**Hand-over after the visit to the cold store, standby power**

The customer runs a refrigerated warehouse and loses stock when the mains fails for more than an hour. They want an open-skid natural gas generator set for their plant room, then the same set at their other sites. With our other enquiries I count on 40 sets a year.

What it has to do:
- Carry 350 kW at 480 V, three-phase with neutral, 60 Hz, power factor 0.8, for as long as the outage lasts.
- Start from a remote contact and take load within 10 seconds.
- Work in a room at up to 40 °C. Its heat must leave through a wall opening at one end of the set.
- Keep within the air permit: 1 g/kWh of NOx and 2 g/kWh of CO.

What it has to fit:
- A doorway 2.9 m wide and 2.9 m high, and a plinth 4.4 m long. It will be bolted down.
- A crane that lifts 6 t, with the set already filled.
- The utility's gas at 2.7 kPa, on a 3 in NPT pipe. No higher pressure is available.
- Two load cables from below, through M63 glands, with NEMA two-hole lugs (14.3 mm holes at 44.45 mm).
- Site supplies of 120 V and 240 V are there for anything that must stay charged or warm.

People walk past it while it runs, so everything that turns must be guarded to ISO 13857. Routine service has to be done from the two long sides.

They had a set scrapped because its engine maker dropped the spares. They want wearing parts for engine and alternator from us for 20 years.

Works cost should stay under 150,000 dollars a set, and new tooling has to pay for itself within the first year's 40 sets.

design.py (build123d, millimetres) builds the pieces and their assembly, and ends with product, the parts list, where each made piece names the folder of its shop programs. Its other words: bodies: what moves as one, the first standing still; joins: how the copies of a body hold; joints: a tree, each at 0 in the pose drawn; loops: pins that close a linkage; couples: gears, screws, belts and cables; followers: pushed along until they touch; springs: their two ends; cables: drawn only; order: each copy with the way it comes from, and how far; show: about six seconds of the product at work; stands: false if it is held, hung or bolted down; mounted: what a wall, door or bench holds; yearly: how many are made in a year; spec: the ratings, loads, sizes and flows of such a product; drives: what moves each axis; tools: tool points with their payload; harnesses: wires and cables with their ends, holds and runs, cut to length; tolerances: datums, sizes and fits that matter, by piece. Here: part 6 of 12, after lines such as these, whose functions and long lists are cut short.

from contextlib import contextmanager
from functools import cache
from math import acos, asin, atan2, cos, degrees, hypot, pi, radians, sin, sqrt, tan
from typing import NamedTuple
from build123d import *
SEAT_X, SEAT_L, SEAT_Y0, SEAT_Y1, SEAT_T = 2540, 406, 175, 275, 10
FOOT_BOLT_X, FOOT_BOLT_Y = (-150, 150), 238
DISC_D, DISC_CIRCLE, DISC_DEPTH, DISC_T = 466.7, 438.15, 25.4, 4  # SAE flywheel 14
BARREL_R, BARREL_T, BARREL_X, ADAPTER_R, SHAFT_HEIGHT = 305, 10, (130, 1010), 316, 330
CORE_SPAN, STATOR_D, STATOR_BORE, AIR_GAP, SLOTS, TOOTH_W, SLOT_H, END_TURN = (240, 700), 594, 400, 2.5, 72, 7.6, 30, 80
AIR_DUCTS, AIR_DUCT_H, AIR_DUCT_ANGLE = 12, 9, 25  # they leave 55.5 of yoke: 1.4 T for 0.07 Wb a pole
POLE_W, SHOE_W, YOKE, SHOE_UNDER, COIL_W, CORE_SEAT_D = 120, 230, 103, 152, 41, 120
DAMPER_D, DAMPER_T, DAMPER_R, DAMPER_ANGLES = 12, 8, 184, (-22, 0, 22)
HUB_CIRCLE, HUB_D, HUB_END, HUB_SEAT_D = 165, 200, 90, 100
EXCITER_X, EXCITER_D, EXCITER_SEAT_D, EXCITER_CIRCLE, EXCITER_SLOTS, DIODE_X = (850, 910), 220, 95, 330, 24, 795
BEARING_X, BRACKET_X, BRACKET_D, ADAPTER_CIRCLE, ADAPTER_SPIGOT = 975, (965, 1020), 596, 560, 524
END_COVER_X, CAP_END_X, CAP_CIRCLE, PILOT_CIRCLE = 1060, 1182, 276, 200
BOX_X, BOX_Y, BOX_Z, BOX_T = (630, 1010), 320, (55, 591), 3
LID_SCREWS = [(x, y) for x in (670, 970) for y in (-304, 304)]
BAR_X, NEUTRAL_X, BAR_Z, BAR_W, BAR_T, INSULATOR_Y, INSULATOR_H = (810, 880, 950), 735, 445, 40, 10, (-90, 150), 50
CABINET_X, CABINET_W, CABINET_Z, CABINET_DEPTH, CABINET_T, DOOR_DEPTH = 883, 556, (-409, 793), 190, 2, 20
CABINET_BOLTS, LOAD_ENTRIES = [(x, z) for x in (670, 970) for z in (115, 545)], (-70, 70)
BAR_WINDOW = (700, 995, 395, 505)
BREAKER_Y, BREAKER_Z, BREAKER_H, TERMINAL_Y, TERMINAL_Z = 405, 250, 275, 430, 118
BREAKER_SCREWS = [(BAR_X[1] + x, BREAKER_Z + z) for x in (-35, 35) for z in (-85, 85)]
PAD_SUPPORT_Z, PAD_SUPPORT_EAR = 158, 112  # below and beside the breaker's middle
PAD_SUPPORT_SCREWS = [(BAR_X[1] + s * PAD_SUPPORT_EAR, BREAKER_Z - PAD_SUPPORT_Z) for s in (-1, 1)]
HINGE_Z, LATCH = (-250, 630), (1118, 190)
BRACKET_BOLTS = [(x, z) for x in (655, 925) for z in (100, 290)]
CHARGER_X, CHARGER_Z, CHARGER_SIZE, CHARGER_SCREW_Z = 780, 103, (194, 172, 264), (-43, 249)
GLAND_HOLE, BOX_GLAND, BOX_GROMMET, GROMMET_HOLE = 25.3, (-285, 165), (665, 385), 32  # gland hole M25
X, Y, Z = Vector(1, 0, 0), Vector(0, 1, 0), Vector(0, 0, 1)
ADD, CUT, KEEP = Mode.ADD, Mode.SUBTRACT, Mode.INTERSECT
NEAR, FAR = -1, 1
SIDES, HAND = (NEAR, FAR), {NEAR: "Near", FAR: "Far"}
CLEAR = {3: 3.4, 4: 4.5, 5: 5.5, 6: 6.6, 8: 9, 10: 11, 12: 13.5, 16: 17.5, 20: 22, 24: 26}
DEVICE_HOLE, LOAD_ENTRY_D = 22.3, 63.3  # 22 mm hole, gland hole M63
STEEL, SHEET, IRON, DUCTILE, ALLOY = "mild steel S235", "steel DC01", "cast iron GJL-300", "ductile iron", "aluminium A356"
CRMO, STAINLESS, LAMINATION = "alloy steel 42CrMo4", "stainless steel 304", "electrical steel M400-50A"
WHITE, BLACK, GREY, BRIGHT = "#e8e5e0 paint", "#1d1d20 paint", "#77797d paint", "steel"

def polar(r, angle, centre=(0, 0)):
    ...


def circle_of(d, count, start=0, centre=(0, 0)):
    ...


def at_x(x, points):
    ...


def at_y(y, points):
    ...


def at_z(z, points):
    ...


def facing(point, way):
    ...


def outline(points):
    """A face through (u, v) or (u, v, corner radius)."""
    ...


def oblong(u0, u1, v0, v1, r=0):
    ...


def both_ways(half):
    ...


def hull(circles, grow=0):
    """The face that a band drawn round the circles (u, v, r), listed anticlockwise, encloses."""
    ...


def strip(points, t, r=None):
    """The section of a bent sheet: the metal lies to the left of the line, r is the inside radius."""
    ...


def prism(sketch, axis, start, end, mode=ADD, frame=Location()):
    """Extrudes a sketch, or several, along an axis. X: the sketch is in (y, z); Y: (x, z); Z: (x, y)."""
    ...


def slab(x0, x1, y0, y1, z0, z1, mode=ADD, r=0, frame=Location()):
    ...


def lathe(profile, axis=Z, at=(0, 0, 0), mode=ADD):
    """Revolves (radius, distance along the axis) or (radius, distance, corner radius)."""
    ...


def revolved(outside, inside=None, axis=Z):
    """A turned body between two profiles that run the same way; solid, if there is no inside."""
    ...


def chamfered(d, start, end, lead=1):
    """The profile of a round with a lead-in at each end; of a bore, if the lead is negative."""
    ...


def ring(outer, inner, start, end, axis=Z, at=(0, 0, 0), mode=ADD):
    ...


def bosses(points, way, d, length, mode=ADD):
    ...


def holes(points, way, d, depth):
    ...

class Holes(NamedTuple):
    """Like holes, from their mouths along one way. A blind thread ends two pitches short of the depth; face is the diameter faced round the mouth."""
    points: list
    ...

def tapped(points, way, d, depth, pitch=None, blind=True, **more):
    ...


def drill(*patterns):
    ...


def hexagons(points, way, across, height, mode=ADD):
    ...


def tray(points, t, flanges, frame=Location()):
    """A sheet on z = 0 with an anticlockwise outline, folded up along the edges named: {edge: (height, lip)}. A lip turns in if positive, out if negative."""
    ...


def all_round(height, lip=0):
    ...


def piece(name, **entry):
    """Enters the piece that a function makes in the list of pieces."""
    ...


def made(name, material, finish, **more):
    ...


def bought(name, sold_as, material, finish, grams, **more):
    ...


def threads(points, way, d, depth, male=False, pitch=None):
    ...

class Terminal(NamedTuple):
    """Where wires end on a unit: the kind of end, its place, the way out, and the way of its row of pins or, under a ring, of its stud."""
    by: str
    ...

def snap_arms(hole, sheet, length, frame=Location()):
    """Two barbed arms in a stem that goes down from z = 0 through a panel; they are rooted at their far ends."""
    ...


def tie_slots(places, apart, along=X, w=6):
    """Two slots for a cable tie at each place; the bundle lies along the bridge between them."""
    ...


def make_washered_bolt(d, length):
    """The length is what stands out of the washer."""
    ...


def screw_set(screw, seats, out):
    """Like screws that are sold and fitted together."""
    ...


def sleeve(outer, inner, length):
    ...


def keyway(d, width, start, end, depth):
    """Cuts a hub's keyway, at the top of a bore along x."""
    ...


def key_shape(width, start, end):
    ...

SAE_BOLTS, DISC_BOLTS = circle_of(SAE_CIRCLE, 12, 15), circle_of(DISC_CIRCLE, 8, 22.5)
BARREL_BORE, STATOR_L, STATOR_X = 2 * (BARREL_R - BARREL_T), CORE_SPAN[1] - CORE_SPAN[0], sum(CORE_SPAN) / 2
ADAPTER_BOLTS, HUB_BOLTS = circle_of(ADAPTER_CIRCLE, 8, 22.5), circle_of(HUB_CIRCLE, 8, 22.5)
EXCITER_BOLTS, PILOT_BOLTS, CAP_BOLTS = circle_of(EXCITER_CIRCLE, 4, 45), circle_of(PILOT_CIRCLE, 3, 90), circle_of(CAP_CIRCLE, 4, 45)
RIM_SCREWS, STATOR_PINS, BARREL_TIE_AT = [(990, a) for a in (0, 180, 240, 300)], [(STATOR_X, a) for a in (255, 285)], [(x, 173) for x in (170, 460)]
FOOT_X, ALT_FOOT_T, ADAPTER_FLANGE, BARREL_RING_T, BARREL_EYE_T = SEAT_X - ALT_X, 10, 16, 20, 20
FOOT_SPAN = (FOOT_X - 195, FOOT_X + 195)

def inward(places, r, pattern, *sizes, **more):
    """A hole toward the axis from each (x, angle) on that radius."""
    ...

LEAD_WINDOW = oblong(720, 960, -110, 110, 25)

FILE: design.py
BARREL_SEATS = [Holes([(BARREL_X[1], 0, 0)], -X, d, BARREL_X[1] - x) for d, x in ((STATOR_D, CORE_SPAN[0]), (BRACKET_D, CORE_SPAN[1] + 10))]
BARREL_HOLES = [*inward(RIM_SCREWS, BARREL_R, Holes, CLEAR[10], BARREL_T), *inward(BARREL_TIE_AT, BARREL_R, tapped, 8, BARREL_T + 1, blind=False), *inward(STATOR_PINS, BARREL_R, Holes, 12, BARREL_T, reamed=True)]


@made("Alternator barrel", STEEL, WHITE)
def make_alternator_barrel():
    with BuildPart() as p:
        ring(2 * BARREL_R, BARREL_BORE, *BARREL_X, X)
        prism(LEAD_WINDOW, Z, 0, BARREL_R, CUT)
        drill(*BARREL_SEATS, *BARREL_HOLES)
    return p.part


BARREL_RING_HOLES = tapped(at_x(0, ADAPTER_BOLTS), X, 12, BARREL_RING_T, blind=False)


def barrel_ring_blank(stock=0):
    with BuildPart() as p:
        ring(BARREL_BORE, ADAPTER_SPIGOT - 2 * stock, 0, BARREL_RING_T, X)
    return p.part


@made("Barrel ring", STEEL, WHITE)
def make_barrel_ring():
    with BuildPart() as p:
        add(barrel_ring_blank())
        drill(BARREL_RING_HOLES)
    return p.part


@made("Barrel lifting eye", STEEL, WHITE)
def make_barrel_lifting_eye():
    with BuildPart() as p:
        prism(both_ways([(75, BARREL_R - 20), (35, BARREL_R + 70, 40)]), X, -BARREL_EYE_T / 2, BARREL_EYE_T / 2)
        holes([(-BARREL_EYE_T, 0, 0)], X, 2 * BARREL_R, 2 * BARREL_EYE_T)
        holes([(-BARREL_EYE_T, 0, BARREL_R + 32)], X, 36, 2 * BARREL_EYE_T)
    return p.part


ALT_FOOT_Y, ALT_FOOT_HOLES = 192, Holes([(x, FOOT_BOLT_Y, 0) for x in FOOT_BOLT_X], Z, CLEAR[20], ALT_FOOT_T)


@made("Alternator foot", STEEL, WHITE)
def make_alternator_foot():
    with BuildPart() as p:
        half = (FOOT_SPAN[1] - FOOT_SPAN[0]) / 2
        prism(strip([(ALT_FOOT_Y, SHAFT_HEIGHT - sqrt(BARREL_R ** 2 - ALT_FOOT_Y ** 2)), (ALT_FOOT_Y, 0), (SEAT_Y1, 0)], ALT_FOOT_T, 16), X, -half, half)
        drill(ALT_FOOT_HOLES)
    return p.part


@made("Foot cheek", STEEL, WHITE)
def make_foot_cheek():
    with BuildPart() as p:
        prism([(110, -SHAFT_HEIGHT), (SEAT_Y1 + 8, -SHAFT_HEIGHT, 6), (SEAT_Y1 + 8, 40 - SHAFT_HEIGHT, 20), (255, -150), (110, -150)], X, -ALT_FOOT_T / 2, ALT_FOOT_T / 2)
        holes([(-ALT_FOOT_T / 2, 0, 0)], X, 2 * BARREL_R, ALT_FOOT_T)
    return p.part


def turned(points, angle):
    return [(*polar(hypot(p[0], p[1]), degrees(atan2(p[1], p[0])) + angle), *p[2:]) for p in points]


SLOT_R, STATOR_FIT_D = STATOR_BORE / 2 + 2.5, STATOR_D + 0.09
STATOR_HOLES = inward(STATOR_PINS, STATOR_D / 2 + 0.1, Holes, 12, 19, blind=True)


def slot_side(liner=0):
    """Half widths and radii of a slot between parallel teeth."""
    return [(pi * r / SLOTS - TOOTH_W / 2 - liner, r) for r in (SLOT_R + liner, SLOT_R + SLOT_H)]


def stator_stack(stock=0):
    with BuildPart() as p:
        ring(STATOR_FIT_D + 2 * stock, STATOR_BORE, *CORE_SPAN, X)
        slot = [(v, u) for u, v in both_ways([(1.6, SLOT_R - 6), (1.6, SLOT_R), *slot_side()])]
        floor = Face(Wire.make_circle(STATOR_D / 2 - AIR_DUCT_H))
        ducts = [(outline([(0, 0), *(polar(STATOR_D, 360 * k / AIR_DUCTS + s * AIR_DUCT_ANGLE / 2) for s in SIDES)]) - floor).face() for k in range(AIR_DUCTS)]
        prism([*(turned(slot, 360 * k / SLOTS) for k in range(SLOTS)), *ducts], X, *CORE_SPAN, CUT)
    return p.part


@made("Stator core", LAMINATION, BRIGHT)
def make_stator_core():
    with BuildPart() as p:
        add(stator_stack())
        drill(*STATOR_HOLES)
    return p.part


@made("Stator winding", "copper winding", "copper")
def make_stator_winding():  # 72 slots, two-thirds pitch
    with BuildPart() as p:
        a, b = CORE_SPAN
        prism([turned([(v, u) for u, v in both_ways(slot_side(0.3))], 360 * k / SLOTS) for k in range(SLOTS)], X, a - 20, b + 20)
        for start, end in ((a - END_TURN, a - 14), (b + 14, b + END_TURN)):
            lathe(oblong(SLOT_R - 1, SLOT_R + SLOT_H + 15, start, end, 1), X)
    return p.part


PILOT_X, RECTIFIER_SEAT_D = (1075, 1140), 105
SHAFT_END = PILOT_X[1] - 1  # short of the pilot's rotor, which a washer clamps against the shoulder
SHAFT_THREAD = tapped([(SHAFT_END, 0, 0)], -X, 16, 34)
ROTOR_BEARING = (80, 170, 39)  # 6316
ROTOR_CLIP_X, ROTOR_CLIP_GROOVE = BEARING_X + ROTOR_BEARING[2], (76.5, 2.65)  # DIN 471
SHAFT_STEPS = [(HUB_SEAT_D + 0.08, -18), (CORE_SEAT_D + 14, HUB_END), (CORE_SEAT_D + 0.08, CORE_SPAN[0]), (115, CORE_SPAN[1] + 10), (RECTIFIER_SEAT_D + 0.09, DIODE_X),
               (EXCITER_SEAT_D + 0.06, EXCITER_X[0]), (ROTOR_BEARING[0] + 0.02, BEARING_X), (50, ROTOR_CLIP_X + 9), (40.03, PILOT_X[0])]


class Key(NamedTuple):
    """DIN 6885 A, at the top of a seat along x."""
    seat: float
    width: float
    height: float
    sunk: float
    span: tuple

    def floor(self):
        return self.seat / 2 - self.sunk

    def hub_depth(self):
        return self.height - self.sunk + 0.4


HUB_KEY, CORE_KEY, EXCITER_KEY = SHAFT_KEYS = Key(HUB_SEAT_D, 28, 16, 10, (-10, 80)), Key(CORE_SEAT_D, 32, 18, 11, (330, 690)), Key(EXCITER_SEAT_D, 25, 14, 9, (858, 908))


def shaft_profile(grinding=0):
    """Each seat has a lead-in at the end from which its hub goes on."""
    ends, profile = [x for _, x in SHAFT_STEPS[1:]] + [SHAFT_END], []
    for k, ((d, x), end) in enumerate(zip(SHAFT_STEPS, ends)):
        r, stock = d / 2, grinding * (x == BEARING_X)
        profile += [(r + stock, x), (r + stock, end - 2 - 2 * stock), (r - 1, end)] if k else [(r - 1, x), (r, x + 2), (r, end)]
    return profile


@made("Alternator shaft", "steel C45", BRIGHT)
def make_alternator_shaft():
    with BuildPart() as p:
        revolved(shaft_profile(), axis=X)
        ring(ROTOR_BEARING[1], ROTOR_CLIP_GROOVE[0], ROTOR_CLIP_X, ROTOR_CLIP_X + ROTOR_CLIP_GROOVE[1], X, mode=CUT)
        for key in SHAFT_KEYS:
            prism(key_shape(key.width, *key.span), Z, key.floor(), key.seat, CUT)
        drill(SHAFT_THREAD)
    return p.part


def shaft_key(name, key):
    length = key.span[1] - key.span[0]

    @bought(name, f"parallel key DIN 6885 A {key.width} x {key.height} x {length}", "steel C45", BRIGHT, round(key.width * key.height * length / 135))
    def make():
        with BuildPart() as p:
            prism(key_shape(key.width, *key.span), Z, key.floor(), key.floor() + key.height)
        return p.part
    return make


make_hub_key, make_core_key, make_exciter_key = shaft_key("Hub key", HUB_KEY), shaft_key("Core key", CORE_KEY), shaft_key("Exciter key", EXCITER_KEY)


@bought("Bearing circlip", "circlip DIN 471 80 x 2.5, a split spring clip", "spring steel", "blackened steel", 32, flexible=True)
def make_bearing_circlip():
    with BuildPart() as p:
        ring(91, ROTOR_CLIP_GROOVE[0], 0, 2.5)
        slab(0, 50, -3, 3, 0, 2.5, CUT)
    return p.part


HUB_FACE, SHAFT_FAN_BOLTS = DISC_T - DISC_DEPTH, circle_of(168, 6)
HUB_SPIGOT_D, HUB_NOSE = 130, 0.2 - DISC_DEPTH  # the spigot centres the rotor in the discs
HUB_OUTSIDE = [*chamfered(HUB_SPIGOT_D - 0.04, HUB_NOSE, 0, 0.5)[:2], (HUB_SPIGOT_D / 2 - 0.02, HUB_FACE), (HUB_D / 2 - 1, HUB_FACE), (HUB_D / 2 - 1, 30), *chamfered(HUB_D + 0.09, 31, HUB_END)[1:]]
HUB_INSIDE = chamfered(HUB_SEAT_D, HUB_NOSE, HUB_END, -1)
HUB_HOLES = [tapped(at_x(HUB_FACE, HUB_BOLTS), X, 16, 39), tapped(at_x(HUB_END, SHAFT_FAN_BOLTS), -X, 10, 27)]


@made("Drive hub", "steel C45", BRIGHT)
def make_drive_hub():
    with BuildPart() as p:
        revolved(HUB_OUTSIDE, HUB_INSIDE, X)
        keyway(HUB_SEAT_D, HUB_KEY.width, HUB_NOSE, HUB_END, HUB_KEY.hub_depth())
        drill(*HUB_HOLES)
    return p.part


@made("Drive disc", "spring steel", "blackened steel")
def make_drive_disc():  # SAE disc 14
    with BuildPart() as p:
        ring(DISC_D - 0.1, HUB_SPIGOT_D, 0, DISC_T / 2, X)
        holes(at_x(0, DISC_BOLTS), X, CLEAR[12], DISC_T)
        holes(at_x(0, HUB_BOLTS), X, CLEAR[16], DISC_T)
    return p.part


FAN_BOSS_X, FAN_BOSS_R, FAN_FLANGE_R = (33, HUB_END + 14), HUB_D / 2 + 16, 70
SHAFT_FAN_HOLES = Holes(at_x(FAN_BOSS_X[1], SHAFT_FAN_BOLTS), -X, CLEAR[10], FAN_BOSS_X[1] - HUB_END)


def shaft_fan_bore(stock=0):
    return [(HUB_D / 2 - stock, FAN_BOSS_X[0]), (HUB_D / 2 - stock, HUB_END - stock), (FAN_FLANGE_R - stock, HUB_END - stock), (FAN_FLANGE_R - stock, FAN_BOSS_X[1] + stock)]


def alternator_fan_casting(stock=0):
    with BuildPart() as p:
        revolved([(FAN_BOSS_R, FAN_BOSS_X[0]), (FAN_BOSS_R, 62, 6), (240, 62), (240, 70), (FAN_BOSS_R, 72, 6), (FAN_BOSS_R, FAN_BOSS_X[1] + stock)], shaft_fan_bore(stock), X)
        prism([turned(oblong(150, 238, -3.5, 3.5), 360 * k / 13) for k in range(13)], X, 67, 135)
    return p.part


@made("Alternator fan", ALLOY, "aluminium")
def make_alternator_fan():  # its flange is screwed to the hub's end face; the bore only centres it
    with BuildPart() as p:
        add(alternator_fan_casting())
        drill(SHAFT_FAN_HOLES)
    return p.part


@bought("Fan screw set", "set of six hexagon screws M10 x 35, 8.8, with captive conical spring washers and thread-locking patch", "steel", "zinc steel", 220, threads=threads(at_x(HUB_END, SHAFT_FAN_BOLTS), -X, 10, 18.5, True))
def make_fan_screw_set():  # 25 kN each: they carry 1.5 kN m, hot or cold
    return screw_set(make_washered_bolt(10, 32.5), SHAFT_FAN_HOLES.points, X)


ROTOR_R, DAMPER_L = STATOR_BORE / 2 - AIR_GAP, STATOR_L + 2 * DAMPER_T + 6
DAMPER_BARS = [polar(DAMPER_R, 90 * k + a) for k in range(4) for a in DAMPER_ANGLES]


def rotor_plate(start, end, bore):
    pole = [(YOKE, -POLE_W / 2), (SHOE_UNDER, -POLE_W / 2), (SHOE_UNDER, -SHOE_W / 2), (ROTOR_R + 5, -SHOE_W / 2)]
    pole += [(u, -v) for u, v in reversed(pole)]
    prism([q for k in range(4) for q in turned([(YOKE, -90), *pole, (YOKE, 90)], 90 * k)], X, start, end)
    ring(2 * ROTOR_R, bore, start, end, X, mode=KEEP)
    holes(at_x(start, DAMPER_BARS), X, DAMPER_D + 0.2, end - start)


def rotor_stack(stock=0):
    with BuildPart() as p:
        rotor_plate(*CORE_SPAN, CORE_SEAT_D - 2 * stock)
        keyway(CORE_SEAT_D, CORE_KEY.width, *CORE_SPAN, CORE_KEY.hub_depth())
    return p.part


@made("Rotor core", LAMINATION, BRIGHT)
def make_rotor_core():
    return rotor_stack()


@made("Damper plate", "aluminium 5052-H32", "aluminium")
def make_damper_plate():
    with BuildPart() as p:
        rotor_plate(0, DAMPER_T, CORE_SEAT_D + 20)
    return p.part


@made("Damper bar", "aluminium 6061-T6", "aluminium")
def make_damper_bar():
    return sleeve(DAMPER_D, 0, DAMPER_L)


WEDGE_SIDE = [(POLE_W / 2 + COIL_W, SHOE_UNDER - 27), (POLE_W / 2 + COIL_W, SHOE_UNDER), (SHOE_W / 2 - 2, SHOE_UNDER)]
POLE_WEDGE = [*WEDGE_SIDE, *((v, u) for u, v in reversed(WEDGE_SIDE))]

@made("Pole wedge", "G10 laminate", "#8a7a3c plastic")
def make_pole_wedge():  # lies under two shoes and keeps their coils from bulging
    with BuildPart() as p:
        prism(POLE_WEDGE, X, *CORE_SPAN)
    return p.part


COIL_END, END_RING_D, POLE_LINER_T = 14, 390, 1.5
END_RING_INSIDE = [(u, v, 12) for k in range(4) for u, v in turned([(SHOE_UNDER, s * (POLE_W / 2 + COIL_W + 6)) for s in SIDES], 90 * k)]


@made("Coil end ring", "aluminium 6061-T6", "aluminium")
def make_coil_end_ring():  # it lies over the end turns of the four poles, which pull 18 kN each at overspeed
    with BuildPart() as p:
        ring(END_RING_D, 0, 0, COIL_W)
        prism(END_RING_INSIDE, Z, 0, COIL_W, CUT)
    return p.part


def round_pole(build, inset=0, mode=ADD, overhang=0):
    """What lies within that build of a pole's body, that far in from the yoke and from the shoe."""
    x, y = STATOR_L / 2 + COIL_END + build + overhang, POLE_W / 2 + build
    slab(-x, x, -y, y, YOKE + inset, SHOE_UNDER - inset, mode, build + 6)


@made("Pole insulation", "insulation winding", "#d9c9a0 plastic", flexible=True)
def make_pole_insulation():  # class H aramid paper, wrapped on the pole and turned out at both edges: it parts the coil from yoke, body, shoe and end rings
    with BuildPart() as p:
        round_pole(COIL_W, overhang=4)
        round_pole(2 * COIL_W, POLE_LINER_T, CUT)
        round_pole(POLE_LINER_T)
        round_pole(0, mode=CUT)
    return p.part


@made("Field coil", "copper winding", "copper")
def make_field_coil():
    with BuildPart() as p:
        round_pole(COIL_W, POLE_LINER_T)
        round_pole(POLE_LINER_T, mode=CUT)
    return p.part


EXCITER_SLOT = oblong(EXCITER_D / 2 - 24, EXCITER_D / 2 - 4, -5, 5)


def exciter_rotor_stack(stock=0):
    with BuildPart() as p:
        ring(EXCITER_D, EXCITER_SEAT_D - 2 * stock, *EXCITER_X, X)
        keyway(EXCITER_SEAT_D, EXCITER_KEY.width, *EXCITER_X, EXCITER_KEY.hub_depth())
        for slot in (EXCITER_SLOT, oblong(EXCITER_D / 2 - 6, EXCITER_D, -1.5, 1.5)):
            prism([turned(slot, 360 * k / EXCITER_SLOTS) for k in range(EXCITER_SLOTS)], X, *EXCITER_X, CUT)
    return p.part


@made("Exciter rotor core", LAMINATION, BRIGHT)
def make_exciter_rotor_core():
    return exciter_rotor_stack()


@made("Exciter rotor winding", "copper winding", "copper")
def make_exciter_rotor_winding():
    with BuildPart() as p:
        a, b = EXCITER_X
        prism([turned(EXCITER_SLOT, 360 * k / EXCITER_SLOTS) for k in range(EXCITER_SLOTS)], X, a - 8, b + 8)
        for start, end in ((a - 24, a - 5), (b + 5, b + 24)):
            ring(EXCITER_D - 5, EXCITER_D - 52, start, end, X)
    return p.part


EXCITER_POLE = (EXCITER_D / 2 + 9, 146, 20)  # the coil's room on a pole: from, to, half the pole's width
EXCITER_YOKE_D = 360


@made("Exciter stator core", LAMINATION, BRIGHT)
def make_exciter_stator_core():
    with BuildPart() as p:
        shoe, yoke, half = EXCITER_POLE
        ring(EXCITER_YOKE_D - 0.1, 0, *EXCITER_X, X)
        pole = [(yoke, -44), (yoke, -half), (shoe, -half), (shoe, -33), (90, -33)]
        prism([q for k in range(8) for q in turned(pole + [(u, -v) for u, v in reversed(pole)], 45 * k)], X, *EXCITER_X, CUT)
        holes([(EXCITER_X[0], 0, 0)], X, EXCITER_D + 2, 100)
        holes(at_x(EXCITER_X[0], EXCITER_BOLTS), X, CLEAR[10], 100)
    return p.part


@made("Exciter field coil", "copper winding", "copper")
def make_exciter_field_coil():
    with BuildPart() as p:
        (shoe, yoke, half), long = EXCITER_POLE, (EXCITER_X[1] - EXCITER_X[0]) / 2 + 3
        slab(-long - 16, long + 16, -half - 16, half + 16, shoe, yoke, r=19)
        slab(-long, long, -half, half, shoe, yoke, CUT, 3)
    return p.part


DIODE_R, DIODE_PLATE_T, DIODE_PLATE_W, RECTIFIER_WEB, RECTIFIER_LIP = 80, 8, 28, 14, 5
DIODES, FIELD_TERMINAL, PLATE_SCREWS = [polar(DIODE_R, a) for a in (-60, -20, 20)], polar(DIODE_R, 60), [polar(DIODE_R, a) for a in (-40, 40)]
LIP_R = DIODE_R + DIODE_PLATE_W / 2 + 0.1  # the lip backs the plates against their spin
RECTIFIER_OUTSIDE = [(100, -RECTIFIER_LIP), (100, RECTIFIER_WEB), (66, RECTIFIER_WEB), (66, 25)]
RECTIFIER_INSIDE = [(LIP_R, -RECTIFIER_LIP), (LIP_R, 0), *chamfered(RECTIFIER_SEAT_D, 0, 25, -1)]
RECTIFIER_HOLES = [Holes(at_x(RECTIFIER_WEB, both_ways(points)), -X, d, RECTIFIER_WEB) for points, d in (([*DIODES, FIELD_TERMINAL], 10), (PLATE_SCREWS, CLEAR[6]))]
DIODE_PLATE_THREADS = [tapped(at_x(-DIODE_PLATE_T, points), X, d, DIODE_PLATE_T, blind=False) for points, d in ((DIODES, 8), ([FIELD_TERMINAL, *PLATE_SCREWS], 6))]


@made("Rectifier hub", "G10 laminate", "#8a7a3c plastic")
def make_rectifier_hub():
    with BuildPart() as p:
        revolved(RECTIFIER_OUTSIDE, RECTIFIER_INSIDE, X)
        drill(*RECTIFIER_HOLES)
    return p.part


@made("Diode plate", "copper ETP", "tin")
def make_diode_plate():  # one pole of the bridge: three diodes and a field lead screw into the copper itself, so no contact is pressed through the laminate
    with BuildPart() as p:
        with BuildSketch(Plane.YZ):
            SlotArc(Edge.make_three_point_arc(DIODES[0], (DIODE_R, 0), FIELD_TERMINAL), DIODE_PLATE_W)
        extrude(amount=-DIODE_PLATE_T)
        drill(*DIODE_PLATE_THREADS)
    return p.part


@bought("Plate screw set", "set of four hexagon screws M6 x 22, 8.8, with captive conical spring washers and thread-locking patch", "steel", "zinc steel", 34, threads=threads(at_x(0, both_ways(PLATE_SCREWS)), -X, 6, 6.5, True))
def make_plate_screw_set():  # they hold the diode plates, and carry no current
    return screw_set(make_washered_bolt(6, 20.5), RECTIFIER_HOLES[1].points, X)


def stud_diode(name, stud):
    @bought(name, f"stud diode 70 A 1200 V, M8 with thread-locking patch, {stud} on the stud", "copper and silicon", "nickel", 18, threads=threads([(0, 0, 0)], -Z, 8, 14, True))
    def make():
        with BuildPart() as p:
            lathe([(0, -14), (4, -14), (4, 0), (7, 4), (7, 12), (2, 12), (2, 24), (0, 24)])
            hexagons([(0, 0, 0)], Z, 17, 4)
        return p.part
    return make


make_rotating_diode, make_reverse_diode = stud_diode("Rotating diode", "cathode"), stud_diode("Reverse diode", "anode")
END_COVER_T, CAP_T, EXCITER_REGISTER = 2, 4, 6
END_BRACKET_HOLES = [tapped(at_x(EXCITER_X[1], EXCITER_BOLTS), X, 10, 26), tapped(at_x(END_COVER_X - END_COVER_T, CAP_BOLTS), -X, 6, 18), tapped(at_x(BRACKET_X[1], PILOT_BOLTS), -X, 6, 16),
                     *inward(RIM_SCREWS, BRACKET_D / 2, tapped, 10, 24, blind=False)]


def end_bracket_profiles(stock=0):
    """The rim, and the bore, in which the bearing has 2 of end float."""
    (a, b), r, seat, lip = BRACKET_X, BRACKET_D / 2 - 0.05 + stock, ROTOR_BEARING[1] / 2 - stock, ROTOR_CLIP_X + 2 - stock
    return ([(r - 1, a + 8), (r, a + 10), (r, BARREL_X[1] - stock), (BARREL_R + stock, BARREL_X[1] - stock), (BARREL_R + stock, b)],
            [(seat + 1, a), (seat, a + 2), (seat, lip), (72 - stock, lip), (72 - stock, b + stock)])


def end_bracket_casting(stock=0):
    with BuildPart() as p:
        (a, b), (rim, bore), inner = BRACKET_X, end_bracket_profiles(stock), BRACKET_D / 2 - 22
        pad = [(114, b), (114, b + stock)] if stock else []
        lathe([(108, a), (108, b - 18, 8), (inner, b - 18, 6), (inner, a + 8), *rim, *pad, *bore[::-1]], X)
        prism([turned([(180, -46, 12), (256, -74, 12), (256, 74, 12), (180, 46, 12)], 45 * k + 22.5) for k in range(8)], X, a, b, CUT)
        prism([turned(oblong(150, 194, -15, 15, 10), 90 * k + 45) for k in range(4)], X, EXCITER_X[1] - EXCITER_REGISTER, b - 5)
        bosses(at_x(b, CAP_BOLTS), X, 22, END_COVER_X - END_COVER_T + stock - b)
    return p.part


@made("End bracket", IRON, WHITE)
def make_end_bracket():
    with BuildPart() as p:
        add(end_bracket_casting())
        holes([(EXCITER_X[1], 0, 0)], -X, EXCITER_YOKE_D, EXCITER_REGISTER)
        drill(*END_BRACKET_HOLES)
    return p.part


@piece("Rotor bearing inner", bought="BEARING 6316")
def make_rotor_bearing_inner():
    return sleeve(108.8, ROTOR_BEARING[0], ROTOR_BEARING[2])


@piece("Rotor bearing outer", bought="BEARING 6316")
def make_rotor_bearing_outer():
    return sleeve(ROTOR_BEARING[1], 109.4, ROTOR_BEARING[2])


PILOT_UNIT = "permanent-magnet pilot generator 300 VA, 180 V, 240 Hz"


@bought("Pilot rotor", PILOT_UNIT, "ferrite and steel", "blackened steel", 3600)
def make_pilot_rotor():
    return sleeve(120, 40, PILOT_X[1] - PILOT_X[0])


@bought("Pilot stator", PILOT_UNIT, "electrical steel and copper", "copper", 5200)
def make_pilot_stator():
    with BuildPart() as p:
        a = BRACKET_X[1]
        lathe([(80, a + 8), (64, a + 8), (64, a - 3), (71.97, a - 3), (71.97, a), (110, a), (110, a + 8), (90, a + 8), (90, PILOT_X[1] + 8, 6), (61, PILOT_X[1] + 8), (61, PILOT_X[0] - 8), (80, PILOT_X[0] - 8)], X)
        holes(at_x(a, PILOT_BOLTS), X, CLEAR[6], 8)
    return p.part


END_COVER_LINE, END_COVER_BEND = [(BARREL_R + 2.5, BARREL_X[1] + 1), (BARREL_R + 2.5, END_COVER_X), (118, END_COVER_X)], 8
CAP_LINE, CAP_BEND = [(148, END_COVER_X + CAP_T), (128, END_COVER_X + CAP_T), (112, CAP_END_X), (0, CAP_END_X)], 4
END_COVER_HOLES, CAP_HOLES = Holes(at_x(END_COVER_X, CAP_BOLTS), -X, CLEAR[6], END_COVER_T), Holes(at_x(END_COVER_X, CAP_BOLTS), X, CLEAR[6], CAP_T)
CAP_SEAT_X = END_COVER_X + CAP_T - 1.5
CAP_SEATS = Holes(at_x(CAP_SEAT_X + 5, CAP_BOLTS), -X, 12, 5, blind=True)


def air_slots():
    slots = []
    for z in range(-270, 271, 27):
        outer, inner = sqrt(282 ** 2 - (abs(z) + 5) ** 2), sqrt(max(158 ** 2 - max(abs(z) - 5, 0) ** 2, 0))
        bars = [-outer, *(y for y in (-78, 78) if outer > 110), outer]
        spans = [(-outer, -inner), (inner, outer)] if inner else list(zip(bars, bars[1:]))
        slots += [oblong(a + 4, b - 4, z - 5, z + 5, 4) for a, b in spans]
    return slots


@made("End cover", SHEET, WHITE)
def make_end_cover():
    with BuildPart() as p:
        lathe(strip(END_COVER_LINE, END_COVER_T, END_COVER_BEND), X)
        prism(air_slots(), X, END_COVER_X - END_COVER_T, END_COVER_X, CUT)
        drill(END_COVER_HOLES)
    return p.part


CAP_RIBS, CAP_RIB_W, CAP_RIB_H = 8, 7, 2.5


def pilot_cap_casting(stock=0):
    with BuildPart() as p:
        (rim, flange), (root, _), (top, _), _ = CAP_LINE
        lathe(strip([(rim + stock, flange), *CAP_LINE[1:]], CAP_T, CAP_BEND), X)
        for turn in (Rot(360 * k / CAP_RIBS, 0, 0) for k in range(CAP_RIBS)):
            loft([turn * Plane.YZ.offset(x).location * outline(oblong(r - 2, r + CAP_RIB_H, -w / 2, w / 2)) for x, r, w in ((flange, root, CAP_RIB_W), (CAP_END_X - 12, top + 1, CAP_RIB_W - 4))])
    return p.part


@made("Pilot cap", ALLOY, BLACK)
def make_pilot_cap():
    with BuildPart() as p:
        add(pilot_cap_casting())
        drill(CAP_SEATS, CAP_HOLES)
    return p.part


# ---------------------------------------------------------------- terminal box and breaker cabinet
BOX_TOP = BOX_Z[1] - BOX_T


@made("Terminal box end", STEEL, WHITE)
def make_terminal_box_end():
    with BuildPart() as p:
        prism(oblong(-BOX_Y, BOX_Y, BOX_Z[0], BOX_TOP, 2 * BOX_T), X, 0, BOX_T)
        holes([(0, 0, 0)], X, 2 * BARREL_R, BOX_T)
        holes([(0, *BOX_GLAND)], X, GLAND_HOLE, BOX_T)
    return p.part


LID_THREADS = {side: tapped([(x, y, BOX_TOP) for x, y in LID_SCREWS if y * side > 0], -Z, 6, BOX_T, blind=False) for side in SIDES}


def box_side(side):
    line = [(sqrt(BARREL_R ** 2 - BOX_Z[0] ** 2), BOX_Z[0]), (BOX_Y, BOX_Z[0]), (BOX_Y, BOX_TOP), (BOX_Y - 30, BOX_TOP)]
    prism([(side * y, z, r) for y, z, r in strip(line, BOX_T)], X, BOX_X[0] + BOX_T, BOX_X[1] - BOX_T)
    drill(LID_THREADS[side])


@made("Near box side", STEEL, WHITE)
def make_near_box_side():
    with BuildPart() as p:
        box_side(NEAR)
        holes(at_y(-BOX_Y, [*BRACKET_BOLTS, (CHARGER_X, CHARGER_SCREW_Z[1])]), Y, CLEAR[8], BOX_T)
    return p.part


@made("Far box side", STEEL, WHITE)
def make_far_box_side():
    with BuildPart() as p:
        box_side(FAR)
        holes(at_y(BOX_Y, CABINET_BOLTS), -Y, CLEAR[10], BOX_T)
        holes(at_y(BOX_Y, [BOX_GROMMET]), -Y, GROMMET_HOLE, BOX_T)
        prism(oblong(*BAR_WINDOW, 10), Y, BOX_Y - BOX_T, BOX_Y, CUT)
    return p.part


@made("Terminal box lid", STEEL, WHITE)
def make_terminal_box_lid():
    with BuildPart() as p:
        slab(*BOX_X, -BOX_Y, BOX_Y, 0, BOX_T, r=4)
        holes(at_z(0, LID_SCREWS), Z, CLEAR[6], BOX_T)
    return p.part


BAR_SHELF_Z = BAR_Z - INSULATOR_H
INSULATORS = [(x, y) for x in (*BAR_X, NEUTRAL_X) for y in INSULATOR_Y]
REGULATOR_SCREWS = [(672, y) for y in (-92, 92)]
BAR_SHELF_Y, BAR_SHELF_T, BAR_SHELF_LIP, BAR_END, BAR_BEND, NEMA_PITCH, NEMA_HOLE = 177, 5, 48, -190, 12, 44.45, 14.3
BAR_SHELF_THREADS = [tapped(at_z(0, places), -Z, d, BAR_SHELF_T, blind=False) for places, d in ((REGULATOR_SCREWS, 6), (INSULATORS, 8))]
LEAD_BOLT_Y, LEAD_TIE_Y, LEAD_PITCH = BAR_END + 20, BAR_SHELF_Y + 24, 20
LEAD_TIES, EXCITATION_TIE = [(x + s * LEAD_PITCH / 2, -LEAD_TIE_Y) for x in (*BAR_X, NEUTRAL_X) for s in SIDES], (790, LEAD_TIE_Y)
METERING_TIES = [(BOX_X[0] + 26, s * LEAD_TIE_Y) for s in SIDES]


@made("Bar shelf", STEEL, WHITE)
def make_bar_shelf():
    with BuildPart() as p:
        lip = BAR_SHELF_T - BAR_SHELF_LIP
        prism(strip(both_ways([(LEAD_TIE_Y + 11, lip), (BAR_SHELF_Y, lip), (BAR_SHELF_Y, 0)]), BAR_SHELF_T), X, BOX_X[0] + BOX_T, BOX_X[1] - BOX_T)
        drill(*BAR_SHELF_THREADS)
        prism(tie_slots([*LEAD_TIES, EXCITATION_TIE, *METERING_TIES], LEAD_PITCH, Y), Z, -BAR_SHELF_LIP, 0, CUT)
    return p.part


@bought("Bar insulator", "busbar insulator 50 high, M8 stud below, M10 insert above", "BMC", "#a3281e plastic", 150, threads=threads([(0, 0, 0)], -Z, 8, 10, True) + threads([(0, 0, INSULATOR_H)], -Z, 10, 18))
def make_bar_insulator():
    with BuildPart() as p:
        lathe([(0, -10), (4, -10), (4, 0), (18, 0), (18, 14), (23, 18), (23, 32), (18, 36), (18, INSULATOR_H), (5, INSULATOR_H), (5, 32), (0, 32)])
    return p.part


def bar_holes(z):  # bar end 40
    return [Holes([(0, y, z) for y in INSULATOR_Y], Z, CLEAR[10], BAR_T), Holes([(0, y, z) for y in (LEAD_BOLT_Y, LEAD_BOLT_Y + 40)], Z, CLEAR[12], BAR_T)]


PHASE_BAR_LINE, LOAD_PAD_Z = [(BAR_END, BAR_Z), (TERMINAL_Y, BAR_Z), (TERMINAL_Y, BREAKER_Z + TERMINAL_Z - 15)], (-145, 15)
NEUTRAL_DROP = 130  # the pad hangs beside the breaker, so that its cables go straight down with the phases'
NEUTRAL_BAR_LINE = [(BAR_END, 0), (TERMINAL_Y, 0), (TERMINAL_Y, -NEUTRAL_DROP)]
PHASE_BAR_HOLES = [*bar_holes(BAR_Z), Holes([(0, TERMINAL_Y, BREAKER_Z + TERMINAL_Z)], Y, CLEAR[10], BAR_T)]
NEUTRAL_BAR_HOLES = [*bar_holes(0), Holes([(0, TERMINAL_Y, 16 + k * NEMA_PITCH - NEUTRAL_DROP) for k in range(2)], Y, NEMA_HOLE, BAR_T)]
LOAD_PAD_HOLES = [Holes([(0, 0, 0), (0, 0, TERMINAL_Z - PAD_SUPPORT_Z)], Y, CLEAR[10], BAR_T), Holes([(0, 0, LOAD_PAD_Z[0] + 16 + k * NEMA_PITCH) for k in range(2)], Y, NEMA_HOLE, BAR_T)]


@made("Phase bar", "copper ETP", "tin")
def make_phase_bar():
    with BuildPart() as p:
        prism(strip(PHASE_BAR_LINE, BAR_T, BAR_BEND), X, -BAR_W / 2, BAR_W / 2)
        drill(*PHASE_BAR_HOLES)
    return p.part


@made("Neutral bar", "copper ETP", "tin")
def make_neutral_bar():  # NEMA two-hole pad
    with BuildPart() as p:
        prism(strip(NEUTRAL_BAR_LINE, BAR_T, BAR_BEND), X, -BAR_W / 2, BAR_W / 2)
        drill(*NEUTRAL_BAR_HOLES)
    return p.part


@made("Load pad", "copper ETP", "tin")
def make_load_pad():  # NEMA two-hole pad
    with BuildPart() as p:
        prism(oblong(-BAR_W / 2, BAR_W / 2, *LOAD_PAD_Z), Y, 0, BAR_T)
        drill(*LOAD_PAD_HOLES)
    return p.part


CT_TERMINALS = Terminal("ferrule", (0, 0, 47), Z, X, 20)


@bought("Current transformer", "current transformer 600/5, window 40.5 x 10.5, with bar clamp screws", "PC V0 with iron and copper", "black plastic", 351)
def make_current_transformer():
    with BuildPart() as p:
        prism(oblong(-34.5, 34.5, -42, 47, 8), Y, -15, 15)
        prism(oblong(-20.25, 20.25, -5, 5.5), Y, -15, 15, CUT)
        bosses([(x, 0, 5) for x in (-10, 10)], Z, 4, 1)
    return p.part


@bought("Voltage regulator", "digital voltage regulator, pilot-fed, 75 V 3 A field, 0.25 per cent", "potted electronics", "black plastic", 1100)
def make_voltage_regulator():
    with BuildPart() as p:
        slab(-30, 30, -104, 104, 0, 3, r=5)
        slab(-30, 30, -80, 80, 3, 110, r=5)
        holes([(0, y, 0) for _, y in REGULATOR_SCREWS], Z, CLEAR[6], 3)
    return p.part


CABINET_SPAN = (CABINET_X - CABINET_W / 2, CABINET_X + CABINET_W / 2)
CABINET_FRONT = BOX_Y + CABINET_DEPTH
CABINET_OUTLINE = oblong(*CABINET_Z, *CABINET_SPAN)
EARTH_BAR_BOLTS = [(x, -300) for x in (680, 840)]


@made("Breaker cabinet", SHEET, WHITE)
def make_breaker_cabinet():
    with BuildPart() as p:
        tray(CABINET_OUTLINE, CABINET_T, all_round(CABINET_DEPTH), Plane(origin=(0, BOX_Y, 0), x_dir=Z, z_dir=Y).location)
        prism(oblong(*BAR_WINDOW, 10), Y, BOX_Y, BOX_Y + CABINET_T, CUT)
        holes(at_y(BOX_Y, CABINET_BOLTS + EARTH_BAR_BOLTS), Y, CLEAR[10], CABINET_T)
        holes(at_y(BOX_Y, [BOX_GROMMET]), Y, GROMMET_HOLE, CABINET_T)
        for x in (CABINET_SPAN[0] + 55, CABINET_SPAN[1] - 62):
            prism(hull([(x, CABINET_Z[1] - 66, 9), (x, CABINET_Z[1] - 48, 4)]), Y, BOX_Y, BOX_Y + CABINET_T, CUT)
            holes([(x, BOX_Y, CABINET_Z[0] + 48)], Y, 11, CABINET_T)
        holes([(CABINET_X + x, BOX_Y + 100, CABINET_Z[0]) for x in LOAD_ENTRIES], Z, LOAD_ENTRY_D, CABINET_T)  # gland hole M63
    return p.part


@bought("Blanking plug", "snap-in blanking plug for an M63 gland hole", "PA6", "grey plastic", 30)
def make_blanking_plug():
    with BuildPart() as p:
        lathe([(0, -3), (35, -3), (35, 0), (31.5, 0), (31.5, 14), (27, 14), (27, 0), (0, 0)])
        snap_arms(LOAD_ENTRY_D, CABINET_T, 11, facing((0, 0, 0), -Z))
    return p.part


@made("Cabinet door", SHEET, WHITE)
def make_cabinet_door():
    with BuildPart() as p:
        face = CABINET_FRONT + 1 + DOOR_DEPTH
        tray(oblong(*CABINET_SPAN, *CABINET_Z), CABINET_T, all_round(DOOR_DEPTH), Pos(0, face, 0) * Plane.XZ.location)
        prism(oblong(BAR_X[1] - 48, BAR_X[1] + 48, BREAKER_Z - 58, BREAKER_Z + 58, 4), Y, face - CABINET_T, face, CUT)
        holes([(LATCH[0], face, LATCH[1])], -Y, 22, CABINET_T)
    return p.part


HINGE_AT, HINGE_UNIT, LATCH_UNIT = (CABINET_SPAN[0] - 9, CABINET_FRONT + 0.5), "lift-off enclosure hinge with weld tabs, pin 8", "snap-in quarter-turn cam latch 22 mm with slotted insert"


@bought("Hinge pin half", HINGE_UNIT, "mild steel S235", WHITE, 55)
def make_hinge_pin_half():
    with BuildPart() as p:
        lathe([(0, -40), (7, -40, 5), (7, 0), (3.95, 0), (3.95, 25), (0, 25)])
        prism([(0, -6.5), (9, -9), (9, -2), (3, -2)], Z, -34, -1)
    return p.part


@bought("Hinge socket half", HINGE_UNIT, "mild steel S235", WHITE, 40)
def make_hinge_socket_half():
    with BuildPart() as p:
        prism([(0, 6.5), (9, 9), (9, 2), (3, 2)], Z, 1, 34)
        lathe([(0, 0), (7, 0), (7, 40, 5), (0, 40)])
        holes([(0, 0, 0)], Z, 8, 26)
    return p.part


@bought("Latch body", LATCH_UNIT, "PA6", "black plastic", 10)
def make_latch_body():
    with BuildPart() as p:
        lathe([(6, 4), (14, 4), (14, 0), (10.85, 0), (10.85, -22), (6, -22)])
        snap_arms(22, CABINET_T, 14)
    return p.part


@bought("Latch cam", LATCH_UNIT, "steel", "zinc steel", 20)
def make_latch_cam():
    with BuildPart() as p:
        prism(hull([(0, 0, 9), (26, 0, 8)]), Y, -34, -30)
    return p.part


@bought("Latch insert", LATCH_UNIT, "steel", "zinc steel", 35)
def make_latch_insert():
    with BuildPart() as p:
        lathe([(0, 8), (9, 8), (9, 4.05), (5.95, 4.05), (5.95, -22.05), (9, -22.05), (9, -30), (0, -30)], Y)
        slab(-1, 1, 6, 9, -10, 10, CUT)
    return p.part


KEEPER_T = 4


@made("Latch keeper", STEEL, WHITE)
def make_latch_keeper():
    with BuildPart() as p:
        prism(oblong(-20, 0, -30, 30), Y, 0, KEEPER_T)
    return p.part


BREAKER_SADDLE_T = 3
BREAKER_THREADS = tapped(at_y(BREAKER_Y, BREAKER_SCREWS + PAD_SUPPORT_SCREWS), -Y, 6, BREAKER_SADDLE_T, blind=False)


@made("Breaker saddle", SHEET, WHITE)
def make_breaker_saddle():
    with BuildPart() as p:
        back = BOX_Y + CABINET_T
        line = [(BAR_X[1] + x, y) for x, y in both_ways([(-170, back), (-130, back), (-130, BREAKER_Y - BREAKER_SADDLE_T)])]
        prism(strip(line, BREAKER_SADDLE_T), Z, BREAKER_Z - PAD_SUPPORT_Z - 22, BREAKER_Z + 120)
        drill(BREAKER_THREADS)
    return p.part


BREAKER_UNIT, HANDLE_Y = "generator main-line circuit breaker, 800 A frame, trip set to 630 A, three poles, 35 kA at 480 V, with shunt trip", 85
BREAKER_FACE, SHIELD_T, SHIELD_SCREWS = 103, 3, [(s * 80, 0) for s in SIDES]
TRIP_LEAD = Terminal("lead", (-105, 50, 60), -X)


@bought("Main breaker", BREAKER_UNIT, "BMC and copper", "#35363a plastic", 7400)
def make_main_breaker():
    with BuildPart() as p:
        prism(oblong(-105, 105, -BREAKER_H / 2, BREAKER_H / 2, 4), Y, 0, BREAKER_FACE)
        prism(oblong(-42, 42, -54, 54, 4), Y, BREAKER_FACE, 124)
        for x in BAR_X:
            for s in SIDES:
                prism(oblong(x - BAR_X[1] - 25, x - BAR_X[1] + 25, s * TERMINAL_Z - 21, s * TERMINAL_Z + 21), Y, TERMINAL_Y - BREAKER_Y, BREAKER_FACE, CUT)
                holes([(x - BAR_X[1], TERMINAL_Y - BREAKER_Y, s * TERMINAL_Z)], -Y, 10, 20)
        prism([(HANDLE_Y - 14, -14), (HANDLE_Y + 8, -14), (124, -26.4), (124, 26.4), (HANDLE_Y + 8, 14), (HANDLE_Y - 14, 14)], X, -14, 14, CUT)
        holes([(-20, HANDLE_Y, 0)], X, 8, 40)
        places = [(x - BAR_X[1], z - BREAKER_Z) for x, z in BREAKER_SCREWS]
        holes(at_y(0, places), Y, CLEAR[6], BREAKER_FACE)
        holes(at_y(32, places), Y, 12, BREAKER_FACE)
        holes(at_y(BREAKER_FACE, SHIELD_SCREWS), -Y, 5, 10)
    return p.part
